Subject: Driverless floor scrubber for factory aisles

Hello,

We clean coated concrete floors in factories that run day and night. Night crews are hard to find, so we want a driverless scrubber-dryer that finds its own way, washes the floor and leaves it dry behind it. We expect to take 300 a year.

It should clean at least 2,000 m² an hour and run 4 hours on a charge. It needs at least 45 litres of clean water on board and must take the same amount back up. Rate the structure and drives for 70 kg of water. Staff will fill it with a hose and empty it into a floor drain, without tools.

Our narrowest aisles are 1.2 m wide, with 2.4 m at the ends to turn round. It may be 1.65 m long and 1.45 m high, because it passes under conveyors. Without water it may weigh 280 kg, the limit of our service lifts. Ramps reach 5 degrees. The floors have joints and slight dips, and the machine will live with detergent and splashes.

People walk in these aisles. It must stop before it reaches someone, stop if anything touches its front or front corners, and have a stop button. If the battery is flat, two people must be able to push it clear.

It has to charge by itself at our docks. These give 29 V at 30 A for 24 V machines, through two sprung contacts on the centre line, 299 mm (minus) and 336 mm (plus) above the floor. They stand 60 mm out from the dock's face.

Please tell us which points you can meet, and which need a trial.

Regards

**Design reasoning**

## What the floor and the aisle ask for

I size for the brief's limits: 280 kg dry plus 70 kg of water, so 350 kg.

- **Ramp:** 350 × 9.81 × (sin 5° + 0.02 rolling) = 368 N.
- **Rate:** at about 1 m/s, 2,000 m²/h needs a 0.56 m strip, plus overlap between lanes.
- **Turning:** the farthest point must stay within 1.2 m of the turning centre.

## Choosing the layout

| Choice | Taken | Rejected, and why |
|---|---|---|
| Brushes | two 355 mm discs side by side | one 715 mm disc: 360 mm deeper, so the machine grows from 1,462 to 1,822 mm |
| Tanks | recovery tank on top of the clean one | one behind the other: 415 mm longer, 1,877 mm |
| Drive | two driven rear wheels, front caster | driven, steered front wheel: with about a third of the weight it grips 343 N on a wet floor (friction 0.3), below the 368 N needed |

Battery and water lie near the rear axle, which loads the driven wheels. The machine turns about the middle of that axle. The bumper's edge is 1,063 mm ahead of it, so the turning circle is 2.13 m.

## Wheels that climb and hold

Each wheel needs 368 × 0.14 / 2 = 26 Nm. A 1.9 Nm motor through 30:1 gives 52 Nm rated after losses, and the reducer bears 120 Nm. At 2,000 rpm the 280 mm tyre runs at 0.98 m/s. The 4 Nm spring-applied brake holds 120 Nm at the wheel.

Half of 350 kg on one wheel is 1,717 N. The tyre's middle lies 35.5 mm outside the outer 6205 bearing, and the bearings are 33 mm apart. The outer one carries 1,717 × 68.5 / 33 = 3.6 kN, against a static rating near 7.8 kN. The 25 mm axle sees 61 Nm, or 40 MPa; tripled for notches and jolts, that is 120 of the roughly 250 MPa that C45 bears in rotating bending.

The frame's two 50.8 × 2 mm square rails span up to 885 mm from axle to caster contact, when the caster swings forward in reverse. With all 350 kg at mid-span they see 65 MPa, against a yield of 235.

## Brushes that float, then lift clear

Four parallel links keep the deck level. Its own 35 kg or so presses the brushes down, so no spring or force control is needed. At friction 0.35 and a mean bristle radius of 139 mm, each brush takes 172 × 0.35 × 0.139 = 8.4 Nm of the gearmotor's 16 Nm.

The actuator pulls a lever 148 mm above the link pivot: 343 × 200 / 148 = 464 N of its 1,000 N. A 30 mm slot in the lever lets the deck follow dips once the rod has run on. Lifted, the deck rises 60 mm.

## Picking the water up again

The curved rear blade is 958 mm wide, against a 715 mm scrubbed strip. Two parallel links let the bar swing 90 mm to either side in bends, and a rocker tips it 2° each way. Open slots let a snagged bar pull out.

The fan draws up to 16 kPa. On the recovery tank's 600 × 380 mm front that is 3.6 kN, so its 6 mm walls have flutes 20 mm deep. A float shuts off the suction before water reaches the fan.

The clean tank straddles the battery. Its legs hold 2 × 205 × 513 × 314 mm = 66 litres and its bridge 4; flutes and rounds take back about 2. That leaves 68 litres, about 54 of them above the switch that reports the tank empty.

## Seeing people and feeling contact

A safety scanner watches 0.6 m ahead. With two thirds of the weight braked at friction 0.3, the stop takes 0.98² / (2 × 1.96) = 0.25 m, or 0.43 m down a 5° ramp. The bumper stands 74 mm ahead of the scanner, so on the ramp 0.6 - 0.07 - 0.43 = 0.1 m is left, or 0.1 s to react. Braking also shifts load onto the caster, which lengthens both stops. Before release they must be reworked with the centre of gravity's height, and the field set longer. The sprung bumper has 12 mm of travel before steel stops take the blow. A contact edge covers its front corners, which the straight guides cannot feel. These inputs, and the stop button, go to one safety relay that cuts drive torque and closes the brakes.

## How 300 a year are made

| Pieces | Material | Process and what it asks |
|---|---|---|
| Rails, posts, hoops | S235 tube | sawn or bent, welded; posts vented for coating |
| Hangers, lugs, deck | S235 sheet | laser-cut; pivot seats reamed after welding |
| Yoke, rocker, swing links | S355 sheet | laser-cut, yoke bent |
| Squeegee bar | stainless 304 | laser-cut, rolled, welded |
| Hood, covers, doors | ABS | vacuum formed; openings routed afterwards |
| Hatch, lidar plinth, scanner bezel | ABS | injection moulded, with draft |
| Grip pockets, camera cradle | PA12 | nylon powder printing |
| Tanks | HDPE | rotationally moulded, rounded throughout |
| Wheels | ductile iron, rubber | sand cast, turned, tyre cured on |
| Axles; housings | C45; aluminium 6061 | turned, then milled |
| Electronics box | aluminium 5052 | folded, corners welded, coated |

Forming suits the big skins: one mould each, and no steel tool of up to 1.25 m for 300 parts a year.

Motors, reducers, brakes, caster, actuators, fan, pump, sensors and battery are bought.

## Power, cables and hoses

The mean draw is 2 × 270 W for brushes, 500 for the fan, 140 for driving and 170 for the rest: 1,350 W. Eight 3.2 V cells of 230 Ah hold 5,890 Wh, or 4.4 hours. At 30 A a full charge takes 7.7 hours.

Cables leave the electronics box through membrane entries. The control board's supply has the board's only plug with a 7.62 mm pitch; one like the pump's would also fit the pump's socket. The hood's trunk arches over its hinge, and each door's lead runs down the hinge axis, where it only twists. A 38 mm hose joins squeegee and tank. Both drain hoses unclip at the rear and reach a floor drain.

## Building and servicing it

Weld and coat the frame. Fit battery, clean tank, wheel units, deck, squeegee linkage, caster and bumper. Then come electronics, recovery tank, hood and covers; wheels, brushes and squeegee bar go on last.

The hood tips 60° on gas struts and the side doors open 90°. Magnets hold the brushes and two knobs the squeegee. The battery comes out only after the recovery tank.

## Check against the brief

| Target | Verdict |
|---|---|
| 2,000 m²/h | 0.655 × 0.977 × 3,600 = 2,300 while scrubbing, with 60 mm overlap; turns and refills may take only 13% of the time, so a whole shift is to be tested |
| 4 h | 4.4 h with a new pack at the estimated mean draw; to be tested, and a pack below 92% falls short, so it needs a larger battery or a lower draw before release |
| 45 l clean, 45 l back | met: about 54 usable, and 54 back up to the full switch |
| 70 kg of water | met in the drive and static frame sums above; weld fatigue to be worked out, tanks to be tested |
| 1.2 m aisle | fits at 974 mm straight; 1,154 swept at full swing both ways leaves 23 a side, so steering accuracy is to be tested |
| 2.4 m turn | met: 2.13 m |
| 1.65 × 1.45 m | met: 1,462 × 1,288 mm, and about 1,480 long with the squeegee lifted |
| 280 kg dry | estimated 230 kg; to be weighed |
| 5° ramp | torque met, 26 of 52 Nm a wheel; wet grip to be tested |
| Stop before people, stop on touch | to be tested on wet floors and ramps, and not met yet down ramps, until the field is longer, nor for anyone lying below the scanner; after a touch it runs on at least 0.25 m, or 0.43 m down a 5° ramp, so that half is not met yet |
| Stop button | met: behind the lidar |
| Push without power | brakes release by hand; about 70 N rolling drag plus the gears, and some 120 N more if the brushes are still down; to be tested |
| Dock | fit met: bars at 299 and 336 mm; the bumper stands 32 mm ahead of them, inside the contacts' 60; docking by itself to be tested |
| Filling and draining without tools | filling met; draining not yet, as about 5 litres stay below the clean tank's drain, which must move to the tank's floor |
| Finding its way, washing, drying | to be tested, also over joints and dips, where the slot lets the deck sink 24 mm and rise 16 |
| Detergent and splashes | not shown: needs a spray test, and ABS, paint and rubber a soak in the buyer's detergent |

Trade-offs I accept, and what must change before release:

- The discs leave 5 mm between them. Spreading bristles should close it, but that needs a trial.
- About 14 litres of clean water lie below the empty switch and are carried unused.
- At the pump's full 3 l/min, 54 litres last 18 minutes. Long runs need less flow or refills, which count in the 13%; the least flow that cleans must be found by trial.
- The edge sensors look down 193 mm ahead of the caster's contact, less than the 0.25 m stop, which grows to 0.98² / (2 × (1.96 - 0.85)) = 0.43 m down a 5° ramp. At full speed they see an edge too late, so near open edges the robot must drive slowly. Before release the sensors must be moved to where the bumper does not block their view, and see an edge farther ahead of the caster than the longest stop plus reaction time, tested on wet ramps.
- After a touch at full speed, the robot runs on well past the bumper's 12 mm. Before release it needs a second, low safety scanner for feet and anyone lying down, whom the first, half a metre up, overlooks; both must slow it to a crawl while someone is near. Still to be worked out are that scanner's place, since the bumper fills the heights from 157 to 191 mm and the caster swings behind it, and a crawl that stops within those 12 mm.

Neither of these sensor changes is in the model yet: it still has the edge sensors in their old place, and it lacks the second, low scanner.

design.py (build123d, millimetres) builds the pieces and their assembly, and ends with product, the parts list, where each made piece names the folder of its shop programs. Part 1 of 6:

FILE: design.py
"""Autonomous floor scrubber-dryer. The origin lies on the floor under the rear axle; the robot drives toward -y."""

import math
from functools import cache

from build123d import *


SIDES, HANDS = (1, -1), ("left", "right")
UP, DOWN, REAR, AHEAD, LEFT, RIGHT = (0, 0, 1), (0, 0, -1), (0, 1, 0), (0, -1, 0), (1, 0, 0), (-1, 0, 0)
BASE = (Align.CENTER, Align.CENTER, Align.MIN)

# ---------------------------------------------------------------- outside
# Plan of the lower body: five tangent arcs a side
NOSE_Y, TAIL_Y, WAIST_Y, HALF_WIDTH = -1025, 240, -250, 445
NOSE_R, CHEEK_R, FLANK_R = 1000, 160, 8000
HIP_R, TAIL_R = 130, 2000
COVER_WALL, SEAM_GAP, GLUE_BED, COVER_HOLE = 4, 3, 0.5, 5.5
SEAM_Z, COVER_TOP = 650, 644
FRONT_SEAM_Y, REAR_SEAM_Y = -798, 66
FRONT_PROFILE = [(196, 22), (218, 22), (254, 0), (624, 0), (COVER_TOP, 6)]  # z, inset
REAR_PROFILE = [(236, 10), (254, 4), (280, 0), (COVER_TOP, 0)]
STRIP_Z, STRIP_H, STRIP_END_Y, STRIP_PROUD = 601, 24, -868, 7
RECESS_Z, RECESS_W, RECESS_H, RECESS_R, RECESS_DEPTH = 499, 272, 100, 40, 36
SCANNER_Y, SCANNER_WINDOW, SCANNER_SCREW_X = NOSE_Y + RECESS_DEPTH, (200, 56), 112
NOTCH_W, NOTCH_H, NOTCH_R = 104, 12, 8
FRONT_SONAR_X, FRONT_SONAR_Z, SONAR_PITCH, SONAR_D = 192, 527, 28, 16
SIDE_SONAR_Y, SIDE_SONAR_Z, LOCK_Y, LOCK_Z, LOCK_D = -768, 522, -762, 438, 19
LOCK_L, LOCK_PLUG, TONGUE = 14, 12, (50, 16, 2)
EYE_Z, EYE_D = 401, 20
CONTACT_Z, CONTACT_L, CONTACT_H = (299, 336), 106, 20
CONTACT_SCREW_X, CONTACT_LEAD_X, CONTACT_LEAD_HOLE = (40, -40), -22, 12
PILLAR_D, PILLAR_L, LUG_T, LUG_REACH, LUG_BARREL = 10, 10, 1, 16, 6  # DIN 46234 ring lug 5-6 on a pillar
DOOR_Y, DOOR_AXIS, DOOR_OPENS, DOOR_SCREW_AT = 50, 12.2, 90, (18, 42)  # the hinges' axis lies so far under the skin
DOOR_LEAF, DOOR_PAD, DOOR_NOTCH = (16, 20, 48), (10, 3), (406, 28)
# Side panel: z, y of the facet's ridge, its width, its depth
FACET = [(200, -312, 3, 0.5), (310, -304, 8, 2), (420, -272, 24, 7), (530, -218, 38, 11), (COVER_TOP, -146, 52, 15)]
CREASE = [(-70, 269), (FRONT_SEAM_Y, 312)]  # y, z
GRIP_Y, GRIP_W, GRIP_H, GRIP_DEPTH, GRIP_R = -636, 124, 38, 20, 16
GRIP_BACK, GRIP_RIM = 6, 14
WHEEL_D, WHEEL_W, ARCH_R = 280, 80, 150
AXLE_Z = WHEEL_D / 2

# Hood and its plateau: z, half width, front y, rear y, fullness in front, fullness behind
HOOD_WALL = 4
HOOD = [(630, 453, -1010, 244, 5.0, 5.6), (720, 449, -999, 222, 4.9, 5.4), (800, 445, -982, 198, 4.7, 5.2), (870, 440, -957, 173, 4.4, 5.0),
        (940, 432, -916, 146, 4.1, 4.8), (1000, 417, -863, 120, 3.7, 4.7), (1050, 380, -792, 92, 3.3, 4.4), (1090, 305, -695, 52, 3.0, 4.0),
        (1112, 222, -595, -2, 2.8, 3.6), (1124, 150, -510, -60, 2.7, 3.3)]
PLATEAU = [(1080, 262, -650, 36, 3.0, 3.6), (1110, 238, -614, 16, 3.0, 3.6), (1134, 208, -565, -8, 2.9, 3.5), (1150, 166, -480, -42, 2.7, 3.1), (1157, 124, -385, -84, 2.3, 2.4)]
HOOD_FACET = [(630, -150, 7), (760, -120, 6), (880, -70, 3), (980, -30, 0), (1130, -30, 0)]  # z, y of the step, its depth
TURRET_Y, TURRET_HOLE = -230, 160
HATCH_Z, HATCH_R, HATCH_TOP, HATCH_TOP_W, HATCH_TOP_R = 828, 112, 966, 108, 26
SLOT_Y, SLOT_Z, SLOT_W, SLOT_H = -72, 972, 66, 54
MOULD_WALL, DRAFT, BOSS_D, BOSS_HOLE = 3, 1.5, 6, 2.3
HATCH_GAP, HATCH_LAP, HATCH_DRAFT, HATCH_GROOVE = 0.6, 8, 0.7, (3, 1)
POD, POD_Z, POD_BROW, CAMERA_TILT, CRADLE = (102, 66), 886, 18, 40, (94, 28)  # the lower camera looks down at the floor
HATCH_DISC_Z, HATCH_DISC_D, HATCH_SLOT_Z, HATCH_SLOT = 796, 126, 778, (96, 8)
CAMERA_EYES = [(-901, 942), (-966, 872)]  # y and z of each window
CAMERA_WINDOW, CAMERA_NOSE, CAMERA_SCREW_X = (58, 22), 27, 42
DIMPLE_Y, DIMPLE_Z, DIMPLE_R = -592, 1250, 125
HOOD_SONAR_Y, HOOD_SONAR_Z = 5, 705
STOP_AT, STOP_HOLE, AERIAL_AT, AERIAL_HOLE, AERIAL_LEAN, AERIAL_L = (195, -10), 22.5, (300, 0), 12.2, 35, 34
PLINTH_Z, PLINTH_D, PLINTH_TOP_D, LIDAR_Z, LIDAR_D, LIDAR_H = PLATEAU[-1][0], 216, 152, 1230, 110, 58
SCREEN_Z, SCREEN_W, SCREEN_H, SCREEN_WINDOW_H = 900, 236, 156, 149  # a 10.1 inch panel
VENT_Z, VENT, VENT_WINDOW_H, VENT_DEPTH = 750, 116, 112.5, 34  # a 120 fan
SKIRT_ENDS = [(445, -80), (428, FRONT_SEAM_Y)]  # x, y
SKIRT_HEM = [(-130, 105), (-470, 105), (-560, 135), (-595, 196), (FRONT_SEAM_Y, 196)]  # y, z
FLAP_Y, FLAP_Z, FLAP_SCREW_Z, FLAP_SCREW_PITCH = (-355, -160), (8, 132), 120, 75
BUMPER_D, BUMPER_WALL, BUMPER_Z, BUMPER_NOSE_Y, BUMPER_END_Y = 34.925, 2, 174, -1038, -700
BUMPER_BENDS = [(800, 18, 70), (165, 68, 0)]  # radius, angle, the straight after it
EDGE_D, EDGE_OUT, EDGE_LEAD_X = 28, 11, 120  # the contact edge: its round, and how far that stands out from the tube's centre
ROLLER_D, ROLLER_H, DECK_ROLLER, TIP_ROLLER = 78, 19.6, (402, -640), (448, 228)
CASTER_D, CASTER_W = 200, 70

# ---------------------------------------------------------------- stock and fasteners
THIN, LIGHT, BOX_SHEET, SHEET, GAUGE, MEDIUM, PLATE, HEAVY, SLAB = 1.52, 1.9, 2.28, 2.66, 3.04, 4.76, 6.35, 9.53, 12.7
RUBBER, RUBBER_SEAT, FOAM, FOAM_SEAT, SOFT_WASHER, WASHER_SEAT = 3, 2.4, 5, 3.5, 2, 1.7  # each free, and as it is squeezed
CLINCH = {4: (5.4, 7.9, 2), 6: (8.7, 11, 4)}  # self-clinching nuts: hole, diameter, height
CLEAR = {3: 3.4, 4: 4.5, 5: 5.5, 6: 6.6, 8: 9, 10: 11}
CAP_HEADS = {3: (5.5, 3, 2.5), 4: (7, 4, 3), 5: (8.5, 5, 4), 6: (10, 6, 5), 8: (13, 8, 6), 10: (16, 10, 8)}  # ISO 4762: diameter, height, key
BUTTON_HEADS = {3: (5.7, 1.65, 2), 4: (7.6, 2.2, 2.5), 5: (9.5, 2.75, 3), 6: (10.5, 3.3, 4), 8: (14, 4.4, 5)}  # ISO 7380
SHOULDER_D, SHOULDER_L, SHOULDER_THREAD = 10, 10, 13  # ISO 7379 shoulder screw with an M8 thread
BUSH_D, BUSH_FLANGE, BUSH_FLANGE_D, BUSH_PLAY = 14, 3.2, 26, 0.3
END_FLOAT = 1  # more play at each end of a bush where two wide weldments meet: their widths may differ by 2.6 either way
WIDE_GAP = BUSH_FLANGE + END_FLOAT
PIN_D, PIN_HOLE, PIN_SLOT, CLEVIS_GAP, CLIP_GROOVE = 10, 10.2, 10.4, 21, 1.05
PIN_GRIP = CLEVIS_GAP + 2 * PLATE + 0.8
INSERT_D, INSERT_L, INSERT_HOLE_L, INSERT_TIGHT = 12, 15, 17, 0.05
PLUG_D, PLUG_L, PLUG_THREAD, BOSS_FLANGE = 18, 20, 17, 24

# ---------------------------------------------------------------- frame
RAIL, RAIL_WALL, RAIL_R, RAIL_X, RAIL_Z, RAIL_Y = 50.8, 2, 4, 300, 240, (-930, 175)
CROSS_Y = [RAIL_Y[0] + RAIL / 2, -745, -350, -200, RAIL_Y[1] - RAIL / 2]
CROSS_L = 2 * RAIL_X - RAIL
FLOOR_Z, FLOOR_INSET, WINDOW_Y, LEAD_HOLE = RAIL_Z + RAIL, 22, (-718, -378), 20
FLOOR_TOP = FLOOR_Z + SHEET
DROP_X, DROP_Y, DROP_SHELF, DROP_NECK = 70, -505, (216, 80), 160  # the tongue in the floor's window, where cables go down
TUBE, TUBE_WALL, TUBE_R, VENT_D, POST_VENT = 25.4, 1.5, 2, 5, 30
RING_X, RING_Y, RING_R, RING_Z, BUFFER_H = 385, (-940, 190), 120, 612, 20
HOOD_RING_Z = RING_Z + TUBE + BUFFER_H
POSTS = [(RING_X, -600), (RING_X, -25), (250, RING_Y[0])]
BRACKET_W, BRACKET_FOOT, BRACKET_H, BRACKET_HOLE = 24, 60, 52, 42
DOOR_STOP_Y, SKIRT_SCREW_Y, FRONT_SCREW_Y, FRONT_SCREW_X, REAR_SCREW_X = (-778, -90), (-230, -480, -740), -816, 150, 290
UPPER_SCREW_Z, LOWER_SCREW_Z = RING_Z - BRACKET_HOLE, FLOOR_TOP + BRACKET_HOLE
STAND_X = RAIL_X + 15
CASTER_Y, CASTER_TRAIL, CASTER_HOLES, CASTER_TOP = (CROSS_Y[0] + CROSS_Y[1]) / 2, 60, (105, 80), 6
CASTER_Z = RAIL_Z - CASTER_TOP
GUIDE_X, GUIDE_Z, GUIDE_ROD_D, GUIDE_ROD_L, GUIDE_BUSH_D, GUIDE_FLANGE, BUMPER_TRAVEL = 220, 150, 12.7, 205, 16, 3, 12
GUIDE_Y = [y - RAIL / 2 - HEAVY for y in CROSS_Y[:2]]  # front faces of the guide plates
GUIDE_END_Y = GUIDE_Y[1] + HEAVY + GUIDE_FLANGE
BUMPER_SPRING_D, BUMPER_SPRING_WIRE, GUIDE_TAP = 19, 1.6, 24
FLAG_D, SWITCH_GAP, LEAD_Y = 64, 2, -858
BUMPER_STOP_L, GUIDE_RELIEF = 150, 5
CLIFF_AT, CLIFF_D, CLIFF_L, CLIFF_HEAD = (108, -958), 18, 24, 22
FORK_Y, FORK_REACH, FORK_THROAT, FORK_PLAY = -842, 64, 40, 0.7
BUMPER_SPRING_L = GUIDE_Y[0] - GUIDE_FLANGE - (GUIDE_END_Y - GUIDE_ROD_L)

# Hood frame, hinges and struts
HINGE_X, HINGE_Y, HINGE_Z, HINGE_R, HOOD_OPENS = 180, 258, 630, 13, 60
HOOP_TOP, HOOP_R = 1075, 160
MAST_Z, MAST_D, LIDAR_HOLES = HOOP_TOP + TUBE / 2, 124, (31, 36)
LIDAR_POST_AF, LIDAR_POST_L, LIDAR_POST_STUD, LIDAR_POST_TAP = 12.7, LIDAR_Z - MAST_Z - MEDIUM, 9, 16
HOOD_BRACKET_Y, HOOD_BRACKET_LEAN = (-620, -50), 2.7
HOOD_BRACKET, HOOD_LUG, HOOD_SCREW_AT = (60, 44, 46), (30, 54), 28  # width, foot, tab; width, length; from the bracket's heel
FLANK_LEAN, SHELL_WASHER = 2, (16, 1)  # a bright screw on each flank of the hood goes into a bracket under its rail
SHELL_SCREW_AT = -315, HOOD_RING_Z - MEDIUM + BRACKET_HOLE + (BRACKET_FOOT - TUBE / 2) * math.sin(math.radians(FLANK_LEAN))  # y, z
RING_SHAPE, HOOP_SHAPE, RING_MID = ((RING_Y[1] - RING_Y[0]) / 2, RING_X, RING_R), (RING_X, HOOP_TOP - HOOD_RING_Z - TUBE, HOOP_R), sum(RING_Y) / 2
STRUT_FOOT, STRUT_HEAD, STRUT_LUG_R, STRUT_LUG_L = (55, 647), (TURRET_Y + TUBE / 2 + 11, 800), 10, 28  # y, z
STRUT_L, STRUT_TUBE_END, STRUT_PISTON = math.dist(STRUT_FOOT, STRUT_HEAD), 266, (58, 66)
STRUT_X = RING_X - TUBE / 2 - PLATE
LATCH_X, LATCH_Y, LATCH_Z, STRIKER_Z, LATCH_OPENS = 190, RING_Y[0] + TUBE / 2 + STRUT_LUG_L, 640, HOOD_RING_Z + TUBE / 2, 25
LATCH_T, LATCH_REAR, LATCH_SCREWS, LATCH_SOCKET = 24, 15, [(-18, -19), (6, -19)], (-9, -32, -16)  # from the hook's pivot: to the rear, up, to the left

# ---------------------------------------------------------------- wheel units; z runs outward from the hanger's face
HUB_X = RAIL_X + RAIL / 2 + HEAVY
SPIGOT_D, FLANGE_D, FLANGE_H, FLANGE_PCD, NOSE_D, NOSE_END = 110, 152, 10, 131, 66, 51
BEARING_BORE, BEARING_D, BEARING_W, BEARING_Z = 25, 52, 15, (-6, 27)  # 6205
SEAL_BORE, SEAL_D, SEAL_W = 32, 45, 7  # DIN 3760
AXLE_TAIL, AXLE_COLLAR_D, END_PLAY = -54, 31, 0.5
HUB_Z, RIM_Z, RIM_R, CAP_D = (53, 98), 30, 116, 70
WHEEL_KEY, SHAFT_KEY = (8, 7, 40, 4), (6, 6, 28, 3.5)  # DIN 6885: width, height, length, depth in the shaft
BEARING_END = BEARING_Z[1] + BEARING_W
WHEEL_KEY_Z, AXLE_KEY_Z = sum(HUB_Z) / 2 - 1, AXLE_TAIL + 23
AXLE_END, AXLE_TAP = HUB_Z[1] - 0.5, 24
RIM_FACE, WEB_Z = RIM_Z + WHEEL_W, (96, 103)
REDUCER_D, REDUCER_Z, REDUCER_PCD, MOTOR_PCD, RATIO = 106, -94, 84, 94, 30
MOTOR_D, MOTOR_FLANGE, MOTOR_Z, BRAKE_Z, BRAKE_PCD, ENCODER_Z, ENCODER_PCD = 82, 8, -204, -240, 68, -266, 49
END_WASHER_D, CAP_WALL, CAP_FACE, CAP_PLAY = 36, 4, 4, 0.2
CAP_H = RIM_FACE - HUB_Z[1] + CAP_FACE
CAP_RING, CAP_GROOVE_D, CAP_GROOVES = (66, 2), 66.8, ((6, 8.65), (CAP_H - CAP_FACE, CAP_H - 2))  # the O-ring; its groove, and one to pry by

# ---------------------------------------------------------------- brush deck
BRUSH_X, BRUSH_Y, BRUSH_D, BRISTLE_H, BRUSH_TOP = 180, -450, 355, 35, 57  # 14 inch discs
DECK_Z, DECK_R, DECK_RIM_R, DECK_SCREW_Z = 82, 194, 184, 60
DECK_TOP = DECK_Z + MEDIUM
GEARMOTOR_PCD, BRUSH_PCD, BRUSH_PILOT, BRUSH_HUB_Z, BRUSH_PLATE, NOZZLE_R = 90, 88, 50, (45, 79), (124, 2), 80
BRUSH_KEY_Z = sum(BRUSH_HUB_Z) / 2
BRUSH_SHAFT_D, BRUSH_FLANGE, MAGNET = 20, 10, (20, 5)
LIFT_Y, LIFT_Z, LINK_L, LINK_DROOP, DECK_LIFT = -690, (160, 228), 200, 12, 60
LIFT_TUBE_AT, LIFT_TUBE_WALL, LIFT_VENT, LIFT_PIN = 45, 3, 100, (-668, 376)
LINK_HANGER_X = RAIL_X - RAIL / 2 - PLATE
LINK_X = LINK_HANGER_X - WIDE_GAP - PLATE  # the links' inner face
ACTUATOR_L = 250  # between pins, as it stands
LOST_MOTION, OVERRUN = 30, 18  # the slot in each lever; how far a rod runs on along it once deck or squeegee lies on the floor
DECK_ANCHOR = (LIFT_PIN[0] - ACTUATOR_L, LIFT_PIN[1])

# ---------------------------------------------------------------- squeegee
BAR_ARCS = {"front": (296, 1030, 27.4), "rear": (345, 820, 35.6)}  # y at the middle, radius, half angle of each wall's outer face
BAR_Z, BAR_WALL_Z, BAND_Z, BAR_SCREW_Z = 52, 24, (28, 48), 38
BAR_SCREWS = {"front": (-24, -16, -8, 0, 8, 16, 24), "rear": (-32, -23, -14, -5, 5, 14, 23, 32)}
PORT_Y, PORT_D, PORT_WALL, PORT_H, KNOB_AT = 322.5, 38.1, 1.5, 44, (170, 305)
CARRIER_Z = BAR_Z + MEDIUM
CARRIER_TOP = CARRIER_Z + MEDIUM
BLADE_BITE, BLADE_SLOT = 0.2, 8  # the blades are let down 3 in their slots, and lay over evenly under the level bar; they are drawn straight and just touching
SUPPORT_ANGLE, SUPPORT_OUT, SUPPORT_ARM_Z, SUPPORT_ARM_W, SUPPORT_FOOT = 18.5, 56, 88, 30, 36
SUPPORT_D, SUPPORT_W, SUPPORT_TRAIL, SUPPORT_RACE_Z, SUPPORT_STEM = 50, 18, 18, 64, (72, 112)
YOKE_X, YOKE_Y, YOKE_Z, YOKE_W, YOKE_PIN, YOKE_ANCHOR_Z, SQUEEGEE_TIPS = 160, 95, 128, 76, (100, 220), 262, 15.5
YOKE_ANCHOR = (YOKE_PIN[0] - math.sqrt(ACTUATOR_L**2 - (YOKE_ANCHOR_Z - YOKE_PIN[1]) ** 2), YOKE_ANCHOR_Z)
ROLL, ROLL_SPAN, ROLL_LUG_R, ROLL_STOP_X, ROLL_STOP = 2, 52, 14, 50, (20, 30)  # the rocker tips so far to either side, onto a rubber stop
ROCKER_UNDER, YOKE_UNDER = CARRIER_TOP - PLATE, round(CARRIER_TOP + ROLL_STOP[1] + (ROLL_STOP_X + ROLL_STOP[0] / 2) * math.tan(math.radians(ROLL)), 1)
ROLL_Z = (CARRIER_TOP + YOKE_UNDER) / 2
SWING_X, SWING_L, SWING_W, SWING, SWING_POST, SWING_STOP_AT = 120, 180, 44, 30, 60, 44
ROCKER_POST = (12, YOKE_Y + SWING_POST)
LINK_TOP, SWING_EYE_D, THRUST_DISC_T = CARRIER_TOP + BUSH_FLANGE + PLATE, 60, 3
POST_H, POST_D, CENTRING_SPRING_D, CENTRING_SPRING_WIRE = 15, 8, 20, 2

# ---------------------------------------------------------------- tanks, battery and electronics
TANK_WALL, TANK_R, RIB_R, RIB_DEPTH, VACUUM_RIB = 6, 30, 40, 7, 20
CLEAN_EDGE_R, BAY_R, SADDLE_X, SADDLE_R = 16, 10, 120, 10
CLEAN_X, CLEAN_Y, CLEAN_TOP, BAY_X, BRIDGE_Y, BRIDGE_TOP = 362, (-385, 140), 620, 145, -300, 480
TANK_BOLTS, FILLER_AT, FILLER_D = [(215, -130), (215, 85)], (255, 68), 70
RECOVERY_X, RECOVERY_Y, RECOVERY_TOP = 300, (-400, 15), 1000
FEET, FOOT_R, FOOT_DEPTH = [(225, -300), (225, -70)], 50, 12
TIE_X, TIE_FOOT, TIE_TAB = 185, 33, 52  # the brackets between the tanks, and their screws from the corner
MOUTH_Y, MOUTH_D, LID_D, LID_T, LID_PCD, LID_GASKET_D = -190, 210, 300, 8, 270, 244
FAN_Z, FAN_PORT, FAN_PCD, FAN_FLANGE, FAN_GASKET_D = 870, 45, 164, 184, 100
INLET_Z, OUTLET_AT, HOSE_BORE, FEED_BORE = 925, (-85, -45), 38, 13
STRAINER_AT, PUMP_AT, VALVE_AT, CLEAN_LEVEL_AT, WASTE_LEVEL_AT = (-270, 330), (-255, 540), (215, 540), (305, 362), (215, 868)  # x, z
PORT_HOLE, LEVEL_HOLE, LEVEL_STEM = 25, 22, 16
CLEAN_DRAIN_AT, CLEAN_DRAIN_BORE, WASTE_DRAIN_Z, MAIN_SWITCH_AT = (-240, 330), 28, 576, (215, 520)
HOSE_SLOT, HOSE_SLOT_Z, SIGHT_SLOT_Z, DRAIN_LOOP = (58, 90), 548, 355, (270, 250)  # the loop hangs so far behind its elbow, and down to this height
HOSE_CLIPS_AT, CLIP_OUT, CLIP_H, HOSE_END_D, HOSE_END_BARB = [(CLEAN_DRAIN_AT[0], 620), (-320, 520)], 30, 16, 44, 30  # x, z of the clean and the waste hose's end
CLIP_CATCH = 0.7  # each arm of a clip springs aside by this much
BATTERY, BATTERY_Y, STRAP, STRAP_Y, STRAP_X = (210, 460, 225), -60, (3, 25.4), (-130, 85), 128
BATTERY_TOP, TERMINAL_H, BATTERY_STOP, BATTERY_PLAY = FLOOR_TOP + BATTERY[2], 10, (100, 20), 1
TERMINALS = {"plus": (70, -265), "minus": (-70, -265), "charge plus": (-32, -255), "charge minus": (-44, -215), "auxiliary": (-82, -200), "switch": (70, 135)}
BOX, BOX_Y, BOX_Z, BOX_SCREW, LID_SKIRT = (580, 320, 160), -720, 440, (270, 130), 22
BOX_FLOOR = BOX_Z + BOX_SHEET
BOX_TOP, LID_PLAY, BOX_GASKET_W, CORNER_GAP = BOX_Z + BOX[2], 0.2, 10, 0.1
GROMMET_Z, GROMMET_D, GROMMET_BORE, GROMMET_X, FRONT_GROMMET_X = 548, 52, 44, (-200, -70, 70, 200), (-120, 120)
LANE, HOSE_D, FEED_D = 12, 40, 15  # pitch of the cables in a grommet; outside of the hoses
BOARD, BOARD_T, BOARD_HOLES, STANDOFF_H = (150, 100), 1.6, [(x, y) for y in (-45, 45) for x in (-70, 0, 70)], 10
BOARD_AT = {"Control board": (-175, -655), "Power board": (0, -655)}
PLUG_H = 12
PLUGS = {"Control board": {"pump": (-57, 38), "clean level": (-42, 38), "waste level": (-29, 38), "valve": (-14, 38), "deck lift": (20, 38), "squeegee lift": (51, 38),
                           "light": (-55, -38), "supply": (-22, -38), "CAN": (14, -38), "power board": (52, -38)},
         "Power board": {"right brush": (-45, 7), "fan": (0, 7), "left brush": (45, 7), "plus": (12, 36), "minus": (28, -38), "signal": (-50, -42)}}
# Bought units in the box: place, size, columns and rows of sockets
UNITS = {"Computer": ((-160, -795), (180, 120, 56), (11, 1)), "Servo drive": ((185, -665), (170, 100, 44), (9, 1)), "Converter": ((-18, -805), (72, 72, 32), (3, 1)),
         "Safety relay": ((70, -805), (84, 100, 46), (5, 3)), "Contactor": ((153, -805), (66, 60, 52), (4, 1)), "Fuse holder": ((222, -805), (50, 70, 30), (2, 1))}
SENSOR_HUB, HUB_SOCKETS, SOCKET, EAR = (76, 44, 22), (6, 2), 10, 7

# ---------------------------------------------------------------- bought units
CARRIER_D, CARRIER_REAR, SUN_D, MOTOR_SHAFT, MOTOR_TAIL = 70, -76, 22, 14, 10
MOTOR_SOCKET, BRAKE_SOCKET, ENCODER_SOCKET = (53, -178), (50, -222), (30, -255)  # radius, z
RELEASE_R, RELEASE_BLOCK, RELEASE_L, RELEASE_SWING = 48, 12, 175, 12  # the brake's hand release
GEARMOTOR_TOP = DECK_TOP + 220
ACTUATOR_SOCKET = (38, 0, 143)
LIDAR_BAND = (8, 48)
CAMERA_BODY, SCANNER_BODY, SCANNER_NOSE = 20, 38, 10
PANEL_UNIT_DEPTH, SONAR_DEPTH = 26, 22
FAN_OUTLET = (0, -100, 50)  # on the fan, whose z runs forward from its flange
FLOAT_D, FLOAT_Y, FLOAT_Z, FLOAT_RISE, FLOAT_SEAT_D = 60, RECOVERY_Y[0] + 86, 868, 54, 36
ELBOW_RISE, ELBOW_REACH = CLEAN_TOP - WASTE_DRAIN_Z, 50
STRAINER_BARB, PUMP_BARB, VALVE_BARB = (0, 52, 40), (42, -52, 34), (42, 0, 24)  # on each unit, whose z runs forward from the tank
PUMP_HOLES, VALVE_HOLES = [(x, y) for x in (-50, 8) for y in (40, -40)], [(22, 30), (-22, 30)]
NOZZLE_H = 26


# ================================================================ geometry
def cos(degrees):
    return math.cos(math.radians(degrees))


def sin(degrees):
    return math.sin(math.radians(degrees))


def corner_centre(end_y, end_r, r, way):
    """Centre of the corner arc of radius r between an end arc and the flank."""
    a, b = Vector(0, end_y - way * end_r), Vector(HALF_WIDTH - FLANK_R, WAIST_Y)
    span = (b - a).length
    along = ((end_r - r) ** 2 - (FLANK_R - r) ** 2 + span**2) / (2 * span)
    u = (b - a) / span
    return a + u * along + Vector(u.Y, -u.X) * way * math.sqrt((end_r - r) ** 2 - along**2)


def bearing_of(v):
    """Degrees from straight ahead, toward the left side."""
    return math.degrees(math.atan2(v.X, -v.Y))


CENTRES = [Vector(0, NOSE_Y + NOSE_R), corner_centre(NOSE_Y, NOSE_R, CHEEK_R, -1), Vector(HALF_WIDTH - FLANK_R, WAIST_Y), corner_centre(TAIL_Y, TAIL_R, HIP_R, 1), Vector(0, TAIL_Y - TAIL_R)]
RADII = [NOSE_R, CHEEK_R, FLANK_R, HIP_R, TAIL_R]
TURNS = [0, *(bearing_of((CENTRES[k + 1] - CENTRES[k]) * (RADII[k] - RADII[k + 1])) for k in range(4)), 180]


def on_plan(angle, inset=0.0, z=0.0):
    """The point of the body's plan whose normal has this bearing; negative bearings lie on the right side."""
    k = max(i for i in range(5) if TURNS[i] <= abs(angle))
    p = CENTRES[k] + Vector(sin(abs(angle)), -cos(angle)) * (RADII[k] - inset)
    return Vector(math.copysign(p.X, angle), p.Y, z)


def bearing_at_y(y):
    k = 1 if y < on_plan(TURNS[2]).Y else 2
    return math.degrees(math.acos((CENTRES[k].Y - y) / RADII[k]))


def bearing_at_x(x, rear=False):
    return math.copysign(180, x) - math.degrees(math.asin(x / TAIL_R)) if rear else math.degrees(math.asin(x / NOSE_R))


def on_cover(angle, z, inset=0.0):
    """A plane on the lower body's skin: z outward, y up."""
    return Plane(on_plan(angle, inset, z), x_dir=(cos(angle), sin(angle), 0), z_dir=(sin(angle), -cos(angle), 0))


def plan_arcs(inset, z, reach=180):
    """The plan's arcs from the bearing -reach round the nose to +reach."""
    left = [t for t in TURNS[1:5] if t < reach] + [reach] * (reach < 180)
    marks = [-t for t in reversed(left)] + left
    arcs = [Edge.make_three_point_arc(*(on_plan(t, inset, z) for t in (a, (a + b) / 2, b))) for a, b in zip(marks, marks[1:])]
    return arcs + [Edge.make_three_point_arc(*(on_plan(t, inset, z) for t in (marks[-1], 180, marks[0])))] * (reach == 180)


def shifted(profile, wall):
    """A (z, inset) profile moved inward by a wall, with mitred corners."""
    ways = [Vector(b[0] - a[0], b[1] - a[1]).normalized() for a, b in zip(profile, profile[1:])]
    out = []
    for (z, inset), a, b in zip(profile, ways[:1] + ways, ways + ways[-1:]):
        mitre = (a + b) * (wall / (1 + a.dot(b)))
        out.append((z - mitre.Y, inset + mitre.X))
    return out


def tub(profile, wall=0.0, past=15):
    """The lower body as a solid, a wall inside its skin, running past both ends of the profile."""
    def beyond(a, b):
        return a[0] + math.copysign(past, a[0] - b[0]), a[1] + (a[1] - b[1]) * past / abs(a[0] - b[0])
    rows = shifted([beyond(*profile[:2]), *profile[1:-1], beyond(*profile[:-3:-1])], wall)
    return Solid.make_loft([Wire(plan_arcs(inset, z)) for z, inset in rows], ruled=True)


def round_the_nose(outline, reach):
    """A section of (z, inset) corners carried round the nose between the bearings -reach and +reach."""
    with BuildPart() as band:
        for a, b, k in ((-reach, -TURNS[1], 1), (-TURNS[1], TURNS[1], 0), (TURNS[1], reach, 1)):
            centre = Vector(math.copysign(CENTRES[k].X, a), CENTRES[k].Y)
            revolve(Face(Wire.make_polygon([on_plan(a, inset, z) for z, inset in outline])), Axis(centre, (0, 0, 1)), b - a)
    return band.part


def span(x, y, z):
    """A block between two values on each axis."""
    return Solid.make_box(*(abs(b - a) for a, b in (x, y, z)), Plane((min(x), min(y), min(z))))


def eased(rows, count):
    """Rows at even steps, on curves that pass through the given ones and never overshoot them."""
    steps = [math.hypot(b[0] - a[0], max(abs(v - u) for u, v in zip(a[1:4], b[1:4]))) for a, b in zip(rows, rows[1:])]
    rates = [[(v - u) / h for u, v in zip(a, b)] for a, b, h in zip(rows, rows[1:], steps)]
    slopes = [rates[0], *([2 * p * q / (p + q) if p * q > 0 else 0 for p, q in zip(a, b)] for a, b in zip(rates, rates[1:])), rates[-1]]
    out = []
    for i in range(count):
        s, k = i * sum(steps) / (count - 1), 0
        while k < len(steps) - 1 and s > steps[k]:
            s, k = s - steps[k], k + 1
        t, h = s / steps[k], steps[k]
        out.append([(1 + 2 * t) * (1 - t) ** 2 * a + t * (1 - t) ** 2 * h * p + t * t * (3 - 2 * t) * b + t * t * (t - 1) * h * q for a, b, p, q in zip(rows[k], rows[k + 1], slopes[k], slopes[k + 1])])
    return out


def between(table, at):
    """The row of a table at a value of its first column."""
    a, b = next(((a, b) for a, b in zip(table, table[1:]) if at <= b[0]), table[-2:])
    return [u + (v - u) * (at - a[0]) / (b[0] - a[0]) for u, v in zip(a, b)]


def ring(row, facet, count):
    """Points round one level of a dome, from straight ahead."""
    z, half, front, rear, full_front, full_rear = row
    points = []
    for k in range(count):
        c, s = -cos(360 * k / count), sin(360 * k / count)
        power, depth = (full_front, WAIST_Y - front) if c < 0 else (full_rear, rear - WAIST_Y)
        r = (abs(s) ** power + abs(c) ** power) ** (-1 / power)
        x, y = half * r * s, WAIST_Y + depth * r * c
        if facet:
            _, step_y, dip = between(facet, z)
            x -= math.copysign(dip, x) * (1 - math.tanh((y - step_y) / 35)) / 2 * math.exp(-((y - step_y) / 300) ** 2) * abs(s)
        points.append(Vector(x, y, z))
    return points


def dome(rows, wall, levels, count, facet=None):
    """A smooth solid through level sections, a wall inside them: each point moves in along the skin's normal."""
    grid = [ring(row, facet, count) for row in eased(rows, levels)]
    wires = []
    for i, level in enumerate(grid):
        below, above = grid[max(i - 1, 0)], grid[min(i + 1, levels - 1)]
        points = [p - (level[(k + 1) % count] - level[k - 1]).cross(above[k] - below[k]).normalized() * wall for k, p in enumerate(level)]
        if i in (0, levels - 1):
            points = [Vector(p.X, p.Y, level[0].Z - wall * (i > 0)) for p in points]
        wires.append(Wire([Edge.make_spline(points, periodic=True, parameters=list(range(count + 1)))]))
    return Solid.make_loft(wires)


@cache
def hood_dome(wall):
    return dome(HOOD, wall, 18, 64, HOOD_FACET)


@cache
def hood_body(wall):
    """The hood as a solid, a wall inside its skin."""
    dimple = Solid.make_sphere(DIMPLE_R + wall, Plane((0, DIMPLE_Y, DIMPLE_Z), z_dir=(1, 0, 0), x_dir=(0, 0, 1)))
    return hood_dome(wall) + dome(PLATEAU, wall, 9, 32) - dimple


def on_hood(point, way, wall=0):
    """The plane, z outward, where a ray from a point inside the hood meets it."""
    ray = Axis(point, way)
    spot, normal = max(hood_body(wall).find_intersection_points(ray), key=lambda hit: (hit[0] - ray.position).dot(ray.direction))
    return Plane(spot, x_dir=Vector(0, 0, 1).cross(normal), z_dir=normal)


def hatch_outline(grow):
    """The pear of the hatch, seen from the front."""
    with BuildSketch() as pear:
        with Locations((0, HATCH_Z)):
            Circle(HATCH_R + grow)
        x, z = HATCH_TOP_W / 2 - HATCH_TOP_R, HATCH_TOP - HATCH_TOP_R
        with Locations((x, z), (-x, z)):
            Circle(HATCH_TOP_R + grow)
        turn = math.degrees(math.atan2(z - HATCH_Z, x) - math.acos((HATCH_R - HATCH_TOP_R) / math.hypot(x, z - HATCH_Z)))
        low, high = Vector(0, HATCH_Z) + Vector(cos(turn), sin(turn)) * (HATCH_R + grow), Vector(x, z) + Vector(cos(turn), sin(turn)) * (HATCH_TOP_R + grow)
        side = [(low.X, low.Y), (high.X, high.Y), (x, HATCH_TOP + grow)]
        Polygon(*side, *((-u, v) for u, v in reversed(side)), align=None)
    return pear.sketch.face()


def hatch_prism(grow, draft=0.0):
    """The pear drawn through the hood's nose; with draft it narrows toward the front."""
    front, rear, middle = NOSE_Y, NOSE_Y + 200, CAMERA_EYES[0][0]
    return Solid.make_loft([(Plane.XZ.offset(-y) * hatch_outline(grow + (y - middle) * sin(draft))).outer_wire() for y in (front, rear)], ruled=True)


def hood_seat(plane, r, wall):
    """Heights over a plane on the hood of its skin, or of its inside, round a circle."""
    rim = [plane.from_local_coords((r * cos(a), r * sin(a), -40)) for a in range(0, 360, 45)]
    return [plane.to_local_coords(on_hood(p, plane.z_dir, wall).origin).Z for p in rim]


@cache
def hood_spots():
    """Where things sit in the hood, left before right."""
    return {"camera": [on_hood((0, SLOT_Y, SLOT_Z), (s, 0, 0)) for s in SIDES], "sonar": [on_hood((0, HOOD_SONAR_Y, HOOD_SONAR_Z), (s, 0, 0)) for s in SIDES],
            "aerial": [on_hood((s * AERIAL_AT[0], AERIAL_AT[1], SCREEN_Z), UP) for s in SIDES], "stop": [on_hood((*STOP_AT, SCREEN_Z), UP)],
            "screen": [on_hood((0, 0, SCREEN_Z), REAR)], "vent": [on_hood((0, 0, VENT_Z), REAR)], "screw": [on_hood((0, *SHELL_SCREW_AT), (s, 0, 0)) for s in SIDES]}


def at(origin, z_dir=UP, x_dir=None):
    """A place: the piece's z along z_dir, its x along x_dir."""
    return Plane(origin, x_dir=x_dir or ((0, 1, 0) if abs(Vector(z_dir).X) > 0.9 else (1, 0, 0)), z_dir=z_dir).location


def on_side(x, y=0.0, z=0.0):
    """A place for a plate that is drawn with y across and z up, and grows toward the left."""
    return at((x, y, z), (1, 0, 0), REAR)


def pair(inner, thickness, y=0.0, z=0.0):
    """Places for two such plates, their inner faces at +inner and -inner."""
    return [on_side(inner, y, z), on_side(-inner - thickness, y, z)]


def half_section(*corners):
    """Half the section of a round piece, from (radius, z) corners."""
    return Face(Wire.make_polygon([(r, 0, z) for r, z in corners]))


def rod(d, z0, z1, x=0.0, y=0.0):
    return Solid.make_cylinder(d / 2, abs(z1 - z0), Plane((x, y, min(z0, z1))))


def circle_of(pcd, count, start=0.0):
    return [(pcd / 2 * cos(start + 360 * k / count), pcd / 2 * sin(start + 360 * k / count)) for k in range(count)]


def corners_of(x, y):
    return [(x, y), (-x, y), (-x, -y), (x, -y)]


def both(points):
    """Each (x, ...) on the left, then on the right."""
    return [(s * p[0], *p[1:]) for s in SIDES for p in points]


def eased_corners(points, radii):
    """For each inner corner of a polyline: where its arc starts, the arc's middle, where it ends, and the ways in and out."""
    out = []
    for before, corner, after, r in zip(points, points[1:], points[2:], radii):
        a, b = (corner - before).normalized(), (after - corner).normalized()
        half = a.get_angle(b) / 2
        leg = r * sin(half) / cos(half)
        out.append((corner - a * leg, corner + (b - a).normalized() * (r / cos(half) - r), corner + b * leg, a, b))
    return out


def bent_line(points, radii):
    """Straights and arcs along a polyline."""
    points, edges = [Vector(p) for p in points], []
    here = points[0]
    for start, middle, end, _, _ in eased_corners(points, radii):
        edges += [Edge.make_line(here, start)] * ((start - here).length > 1e-4) + [Edge.make_three_point_arc(start, middle, end)]
        here = end
    return edges + [Edge.make_line(here, points[-1])]


def bent_section(points, t, r):
    """The section of a bent sheet of thickness t that lies to the left of a polyline; r is the inside radius."""
    near = [Vector(p) for p in points]
    far = [Vector(p) for p in shifted(points, t)]
    lefts = [(b - a).cross(c - b).Z > 0 for a, b, c in zip(near, near[1:], near[2:])]
    ends = [Edge.make_line(near[k], far[k]) for k in (0, -1)]
    return Face(Wire(bent_line(near, [r + t * k for k in lefts]) + bent_line(far, [r + t * (not k) for k in lefts]) + ends))


def tube_section(size, wall, r):
    with BuildSketch() as section:
        RectangleRounded(size, size, r)
        RectangleRounded(size - 2 * wall, size - 2 * wall, r - wall, mode=Mode.SUBTRACT)
    return section.sketch.face()


def rounded_face(width, height, r, x=0.0, y=0.0):
    with BuildSketch() as outline:
        with Locations((x, y)):
            RectangleRounded(width, height, r)
    return outline.sketch.face()


def link_face(a, ra, b, rb):
    """Two circles and their tangents."""
    a, b = Vector(a), Vector(b)
    way, lean = math.degrees(math.atan2((b - a).Y, (b - a).X)), math.degrees(math.acos((ra - rb) / (b - a).length))
    def on(centre, r, angle):
        return centre + Vector(cos(way + angle), sin(way + angle)) * r
    return Face(Wire([Edge.make_three_point_arc(*(on(b, rb, t) for t in (-lean, 0, lean))), Edge.make_line(on(b, rb, lean), on(a, ra, lean)),
                      Edge.make_three_point_arc(*(on(a, ra, t) for t in (lean, 180, -lean))), Edge.make_line(on(a, ra, -lean), on(b, rb, -lean))]))


def tapered(place, size, r, z0, z1, grow=0.0):
    """A rounded block with draft: it has its size at z0, and widens toward z1."""
    spread = abs(z1 - z0) * sin(DRAFT) / cos(DRAFT)
    return Solid.make_loft([(place * Pos(0, 0, z) * rounded_face(size[0] + 2 * g, size[1] + 2 * g, r + g)).outer_wire() for z, g in ((z0, grow), (z1, grow + spread))], ruled=True)


def screw_boss(place, length):
    """Its face is the place's z = 0, and its root lies toward +z."""
    return place * Solid.make_cone(BOSS_D / 2, BOSS_D / 2 + length * sin(DRAFT) / 2, length)


def drilled(plane, d, depth=10.0):
    """A hole that reaches depth to both sides of a plane."""
    return Location(plane) * rod(d, -depth, depth) if isinstance(plane, Plane) else plane * rod(d, -depth, depth)


def twin(plane, upright=False):
    """The two barrels of a twin sensor."""
    return [plane.location * Pos(*((0, s * SONAR_PITCH / 2) if upright else (s * SONAR_PITCH / 2, 0))) for s in SIDES]


FRONT_SCREWS = [on_cover(s * bearing_at_y(FRONT_SCREW_Y), z) for s in SIDES for z in (UPPER_SCREW_Z, LOWER_SCREW_Z)]
FRONT_SCREWS += [on_cover(bearing_at_x(s * FRONT_SCREW_X), LOWER_SCREW_Z) for s in SIDES]
DOOR_HINGES = {s: [on_cover(s * bearing_at_y(DOOR_Y), z).location * Rot(0, 0, 90 - 90 * s) for z in (RING_Z - DOOR_LEAF[1] / 2, FLOOR_TOP + DOOR_LEAF[1] / 2)] for s in SIDES}
PANEL_SCREWS = {s: [place * Pos(-ahead, 0) for place in DOOR_HINGES[s] for ahead in DOOR_SCREW_AT] for s in SIDES}
DOOR_STOPS = [on_cover(s * bearing_at_y(y), z, DOOR_PAD[1]) for s in SIDES for y in DOOR_STOP_Y for z in (UPPER_SCREW_Z, LOWER_SCREW_Z)]
REAR_SCREWS = [on_cover(bearing_at_x(s * REAR_SCREW_X, True), z) for s in SIDES for z in (UPPER_SCREW_Z, LOWER_SCREW_Z)]
FRONT_SONARS = [on_cover(bearing_at_x(s * FRONT_SONAR_X), FRONT_SONAR_Z) for s in SIDES]
SIDE_SONARS = [on_cover(s * bearing_at_y(SIDE_SONAR_Y), SIDE_SONAR_Z) for s in SIDES]
LOCKS = [on_cover(s * bearing_at_y(LOCK_Y), LOCK_Z) for s in SIDES]
EYE = on_cover(0, EYE_Z)
CONTACT_SCREWS = [on_cover(bearing_at_x(x), z) for z in CONTACT_Z for x in CONTACT_SCREW_X]
CONTACT_LEADS = [on_cover(bearing_at_x(CONTACT_LEAD_X), z) for z in CONTACT_Z]
HOSE_CLIPS = [on_cover(bearing_at_x(x, True), z) for x, z in HOSE_CLIPS_AT]
MAIN_SWITCH = on_cover(bearing_at_x(MAIN_SWITCH_AT[0], True), MAIN_SWITCH_AT[1])


# ================================================================ hood and covers
def hood_windows():
    screen, vent = (Plane(hood_spots()[name][0].origin + (0, 40, -1), x_dir=(-1, 0, 0), z_dir=REAR) for name in ("screen", "vent"))
    return [*((p, rounded_face(SLOT_W, SLOT_H, 8)) for p in hood_spots()["camera"]), (screen, rounded_face(SCREEN_W, SCREEN_WINDOW_H, 9)), (vent, rounded_face(VENT, VENT_WINDOW_H, 9))]


def hood_holes():
    spots = hood_spots()
    return [(p, d) for name, d in (("sonar", EYE_D), ("aerial", AERIAL_HOLE), ("stop", STOP_HOLE), ("screw", COVER_HOLE)) for p in spots[name]]


@cache
def make_hood():
    with BuildPart() as hood:
        add(hood_body(0))
        add(hood_body(HOOD_WALL), mode=Mode.SUBTRACT)
        split(bisect_by=Plane.XY.offset(SEAM_Z))
        openings = [hatch_prism(0), rod(TURRET_HOLE, PLINTH_Z - 20, PLINTH_Z + 20, 0, TURRET_Y)]
        openings += [Solid.extrude(plane.offset(10) * outline, plane.z_dir * -110) for plane, outline in hood_windows()]
        add(openings + [drilled(plane, d) for plane, d in hood_holes()], mode=Mode.SUBTRACT)
    return hood.part


CAMERAS = [at((0, y, z), (0, -cos(tilt), -sin(tilt))) for (y, z), tilt in zip(CAMERA_EYES, (0, CAMERA_TILT))]


def camera_well(wall):
    """The recess in front of the upper camera, grown by a wall."""
    return tapered(CAMERAS[0], CAMERA_WINDOW, 3, -MOULD_WALL, 40, 0.3 + wall)


def camera_pod(wall):
    """The brow over the lower camera, a wall inside its skin; its face looks down at the floor."""
    block = tapered(at((0, CAMERA_EYES[1][0], POD_Z), AHEAD), POD, 7, 15, -50, -wall)
    return block & CAMERAS[1] * span((-100, 100), (-100, POD_BROW - wall), (-100, MOULD_WALL / 2 - wall))


def make_hatch():
    """The pear-shaped panel that carries both depth cameras; its flange is bonded behind the hood."""
    front, inside = Plane.XZ.offset(-NOSE_Y), hood_dome(HOOD_WALL + MOULD_WALL)
    (groove_w, groove_depth), bosses = HATCH_GROOVE, [CAMERAS[0] * Pos(s * CAMERA_SCREW_X, 0, -CAMERA_NOSE) for s in SIDES]
    floor_window = tapered(at((0, *CAMERA_EYES[1]), AHEAD), (CAMERA_WINDOW[0], CAMERA_WINDOW[1] * cos(CAMERA_TILT) + MOULD_WALL * sin(CAMERA_TILT)), 1.5, -14, 14, 0.3)
    with BuildPart() as hatch:
        add(hood_dome(0) & hatch_prism(-HATCH_GAP, HATCH_DRAFT))
        add(hood_dome(HOOD_WALL + 0.1) & hatch_prism(HATCH_LAP, HATCH_DRAFT))
        add(inside, mode=Mode.SUBTRACT)
        add(hood_dome(MOULD_WALL) & hatch_prism(-HATCH_GAP - MOULD_WALL, HATCH_DRAFT), mode=Mode.SUBTRACT)
        groove = front * Pos(0, HATCH_DISC_Z, -120) * coil(HATCH_DISC_D + groove_w, groove_w, 120)
        add(groove - hood_dome(groove_depth), mode=Mode.SUBTRACT)
        extrude(front * rounded_face(*HATCH_SLOT, 3.5, 0, HATCH_SLOT_Z), amount=-80, mode=Mode.SUBTRACT)
        add([solid & hood_dome(MOULD_WALL / 2) for solid in (camera_well(MOULD_WALL - 0.5), *(screw_boss(place, 60) for place in bosses))])
        add(camera_pod(0) - hood_dome(MOULD_WALL / 2))
        add([camera_well(0), camera_pod(MOULD_WALL), floor_window], mode=Mode.SUBTRACT)
        add([place * rod(BOSS_HOLE, 0, 9) for place in bosses], mode=Mode.SUBTRACT)
    return hatch.part


def make_camera_cradle():
    """Bonded behind the face of the hatch's brow; the lower camera slides in from below, and is screwed to it."""
    front = -MOULD_WALL / 2 - 0.1
    with BuildPart() as cradle:
        with BuildSketch(Plane.XY.offset(front)):
            add(rounded_face(*CRADLE, 3, 0, 0.8))
            add(rounded_face(CAMERA_WINDOW[0] + 0.6, 2 * CAMERA_WINDOW[1] + 0.6, 3, 0, -CAMERA_WINDOW[1] / 2), mode=Mode.SUBTRACT)
        extrude(amount=CAMERA_NOSE + front, dir=DOWN)
        add([rod(BOSS_HOLE, -CAMERA_NOSE, 9 - CAMERA_NOSE, s * CAMERA_SCREW_X) for s in SIDES], mode=Mode.SUBTRACT)
    return cradle.part


def make_plinth():
    """Slips over the lidar, and is bonded to the hood. z = 0 is the lidar's seat."""
    low, neck, foot, wall = PLINTH_Z + 0.1 - LIDAR_Z, PLINTH_TOP_D / 2, PLINTH_D / 2, MOULD_WALL
    with BuildPart() as plinth:
        with BuildSketch(Plane.XZ):
            add(bent_section([(foot + 4 * (foot - neck) / -low, low - 4), (neck, wall), (LIDAR_D / 2 + 0.5, wall)], wall, 14 - wall))
            split(bisect_by=Plane.XZ.offset(-low), keep=Keep.BOTTOM)
        revolve(axis=Axis.Z)
    return plinth.part


def make_lidar_post():
    """A hexagon spacer: its stud goes into the lidar at z = 0, and its foot is tapped."""
    with BuildPart() as post:
        add(hexagon(LIDAR_POST_AF, -LIDAR_POST_L, 0))
        revolve(half_section((0, 0), (2.5, 0), (2.5, LIDAR_POST_STUD - 0.5), (2, LIDAR_POST_STUD), (0, LIDAR_POST_STUD)), Axis.Z)
        add(rod(5, -LIDAR_POST_L, LIDAR_POST_TAP - LIDAR_POST_L), mode=Mode.SUBTRACT)
    return post.part


STRIP_REACH = bearing_at_y(STRIP_END_Y)


def front_windows():
    return [rounded_face(RECESS_W, RECESS_H, RECESS_R, 0, RECESS_Z), rounded_face(NOTCH_W, 2 * NOTCH_H, NOTCH_R, 0, COVER_TOP)]


STRIP_LEAD = on_cover(12 - STRIP_REACH, STRIP_Z)


def front_holes():
    sonars = [(p, SONAR_D) for plane in FRONT_SONARS for p in twin(plane)]
    return [(p, COVER_HOLE) for p in FRONT_SCREWS + CONTACT_SCREWS] + [(p, CONTACT_LEAD_HOLE) for p in CONTACT_LEADS] + sonars + [(EYE, EYE_D), (STRIP_LEAD, 8)]

def make_front_cover():
    with BuildPart() as cover:
        add(tub(FRONT_PROFILE))
        add(tub(FRONT_PROFILE, COVER_WALL), mode=Mode.SUBTRACT)
        add(span((-500, 500), (NOSE_Y - 10, FRONT_SEAM_Y - SEAM_GAP), (FRONT_PROFILE[0][0], COVER_TOP)), mode=Mode.INTERSECT)
        for window in front_windows():
            extrude(Plane.XZ.offset(-NOSE_Y + 10) * window, amount=-60, mode=Mode.SUBTRACT)
        add([drilled(p, d) for p, d in front_holes()], mode=Mode.SUBTRACT)
    return cover.part


def behind_nose(inset):
    return rod(2 * (NOSE_R - inset), RECESS_Z - 100, RECESS_Z + 100, 0, CENTRES[0].Y)


def bezel_cup(wall):
    """The scanner's recess, grown by a wall."""
    return Solid.make_loft([(at((0, y, RECESS_Z), AHEAD) * rounded_face(RECESS_W + 2 * g, RECESS_H + 2 * g, RECESS_R + g)).outer_wire()
                            for y, g in ((NOSE_Y - 1, wall - 3.5), (SCANNER_Y - 8 + wall, wall - 9))], ruled=True)


def make_bezel():
    """Lines the scanner's recess; its flange is bonded behind the front cover."""
    mouth, bosses = at((0, NOSE_Y - 1, RECESS_Z), AHEAD), [at((s * SCANNER_SCREW_X, SCANNER_Y, RECESS_Z), AHEAD) for s in SIDES]
    with BuildPart() as bezel:
        add(bezel_cup(MOULD_WALL - 0.5) & behind_nose(COVER_WALL + 1))
        add((tapered(mouth, (RECESS_W, RECESS_H), RECESS_R, 0, -30, -1) & behind_nose(0)) - behind_nose(COVER_WALL + 2))
        add((tapered(mouth, (RECESS_W, RECESS_H), RECESS_R, 0, -30, 8) & behind_nose(COVER_WALL + 0.1)) - behind_nose(COVER_WALL + MOULD_WALL))
        add([screw_boss(place, 7) for place in bosses])
        add([bezel_cup(0), tapered(at((0, SCANNER_Y, RECESS_Z), AHEAD), SCANNER_WINDOW, 10, 9, 0, 0.4)] + [place * rod(BOSS_HOLE, 0, 7) for place in bosses], mode=Mode.SUBTRACT)
    return bezel.part


def make_charging_contact():
    """A copper bar rolled to the nose; z = 0 is its middle. Two screws hold it, and a third presses its lead straight onto the copper."""
    half = math.degrees(CONTACT_L / 2 / NOSE_R)
    with BuildPart() as bar:
        section = Wire.make_polygon([on_plan(-half, inset, s * CONTACT_H / 2) for inset, s in ((0, -1), (-PLATE, -1), (-PLATE, 1), (0, 1))])
        revolve(Face(section), Axis(CENTRES[0], UP), 2 * half)
        add([drilled(on_cover(bearing_at_x(x), 0), 5) for x in (*CONTACT_SCREW_X, CONTACT_LEAD_X)], mode=Mode.SUBTRACT)
    return bar.part


@cache
def side_body(wall):
    """The left flank as a slab, a wall inside its skin, with the sweeping facet."""
    front, rear, wires = FRONT_SEAM_Y - 20, REAR_SEAM_Y + 20, []
    for z, ridge, width, depth in [*FACET[:-1], between(FACET, COVER_TOP + 20)]:
        def skin(y, dip=0.0):
            return Vector(CENTRES[2].X + math.sqrt(FLANK_R**2 - (y - WAIST_Y) ** 2) - dip - wall, y, z)
        ridge += 0.62 * wall * depth / width  # the mitre that keeps the wall even
        foot, back = ridge - width, [Vector(HALF_WIDTH - 60, y, z) for y in (front, rear)]
        wires.append(Wire([Edge.make_three_point_arc(skin(rear), skin((rear + ridge) / 2), skin(ridge)), Edge.make_line(skin(ridge), skin(foot, depth)),
                           Edge.make_three_point_arc(skin(foot, depth), skin((foot + front) / 2, depth / 4), skin(front)),
                           *Wire.make_polygon([skin(front), *back, skin(rear)], close=False).edges()]))
    return Solid.make_loft(wires)


def side_outline():
    """The side panel seen from its side: y across, z up."""
    with BuildSketch() as outline:
        Polygon((FRONT_SEAM_Y, COVER_TOP), CREASE[1], CREASE[0], (0, AXLE_Z), (REAR_SEAM_Y, AXLE_Z), (REAR_SEAM_Y, COVER_TOP), align=None)
        with Locations((0, AXLE_Z)):
            Circle(ARCH_R, mode=Mode.SUBTRACT)
        add(rounded_face(GRIP_W, 2 * GRIP_H, GRIP_R, GRIP_Y, COVER_TOP), mode=Mode.SUBTRACT)
    return outline.sketch.face()


def panel_holes(side):
    k = SIDES.index(side)
    return [(p, COVER_HOLE) for p in PANEL_SCREWS[side]] + [(p, SONAR_D) for p in twin(SIDE_SONARS[k], True)] + [(LOCKS[k], LOCK_D)]


@cache
def make_left_panel():
    with BuildPart() as panel:
        add(side_body(0))
        extrude(Plane.YZ.offset(HALF_WIDTH - 50) * side_outline(), amount=60, mode=Mode.INTERSECT)
        add(side_body(COVER_WALL), mode=Mode.SUBTRACT)
        add([drilled(p, d) for p, d in panel_holes(1)], mode=Mode.SUBTRACT)
    return panel.part


def make_right_panel():
    with BuildPart() as panel:
        mirror(make_left_panel(), Plane.YZ)
    return panel.part


def make_left_grip():
    """The pocket behind the notch in a side panel, bonded to its inside."""
    skin = on_plan(bearing_at_y(GRIP_Y)).X
    with BuildPart() as grip:
        extrude(Plane.YZ.offset(skin - GRIP_DEPTH - GRIP_BACK) * rounded_face(GRIP_W + 2 * GRIP_RIM, 2 * (GRIP_H + GRIP_RIM), GRIP_R + GRIP_RIM, GRIP_Y, COVER_TOP), amount=40)
        add(side_body(COVER_WALL + 0.1), mode=Mode.INTERSECT)
        extrude(Plane.YZ.offset(skin - GRIP_DEPTH) * rounded_face(GRIP_W, 2 * GRIP_H, GRIP_R, GRIP_Y, COVER_TOP), amount=40, mode=Mode.SUBTRACT)
        split(bisect_by=Plane.XY.offset(COVER_TOP), keep=Keep.BOTTOM)
    return grip.part
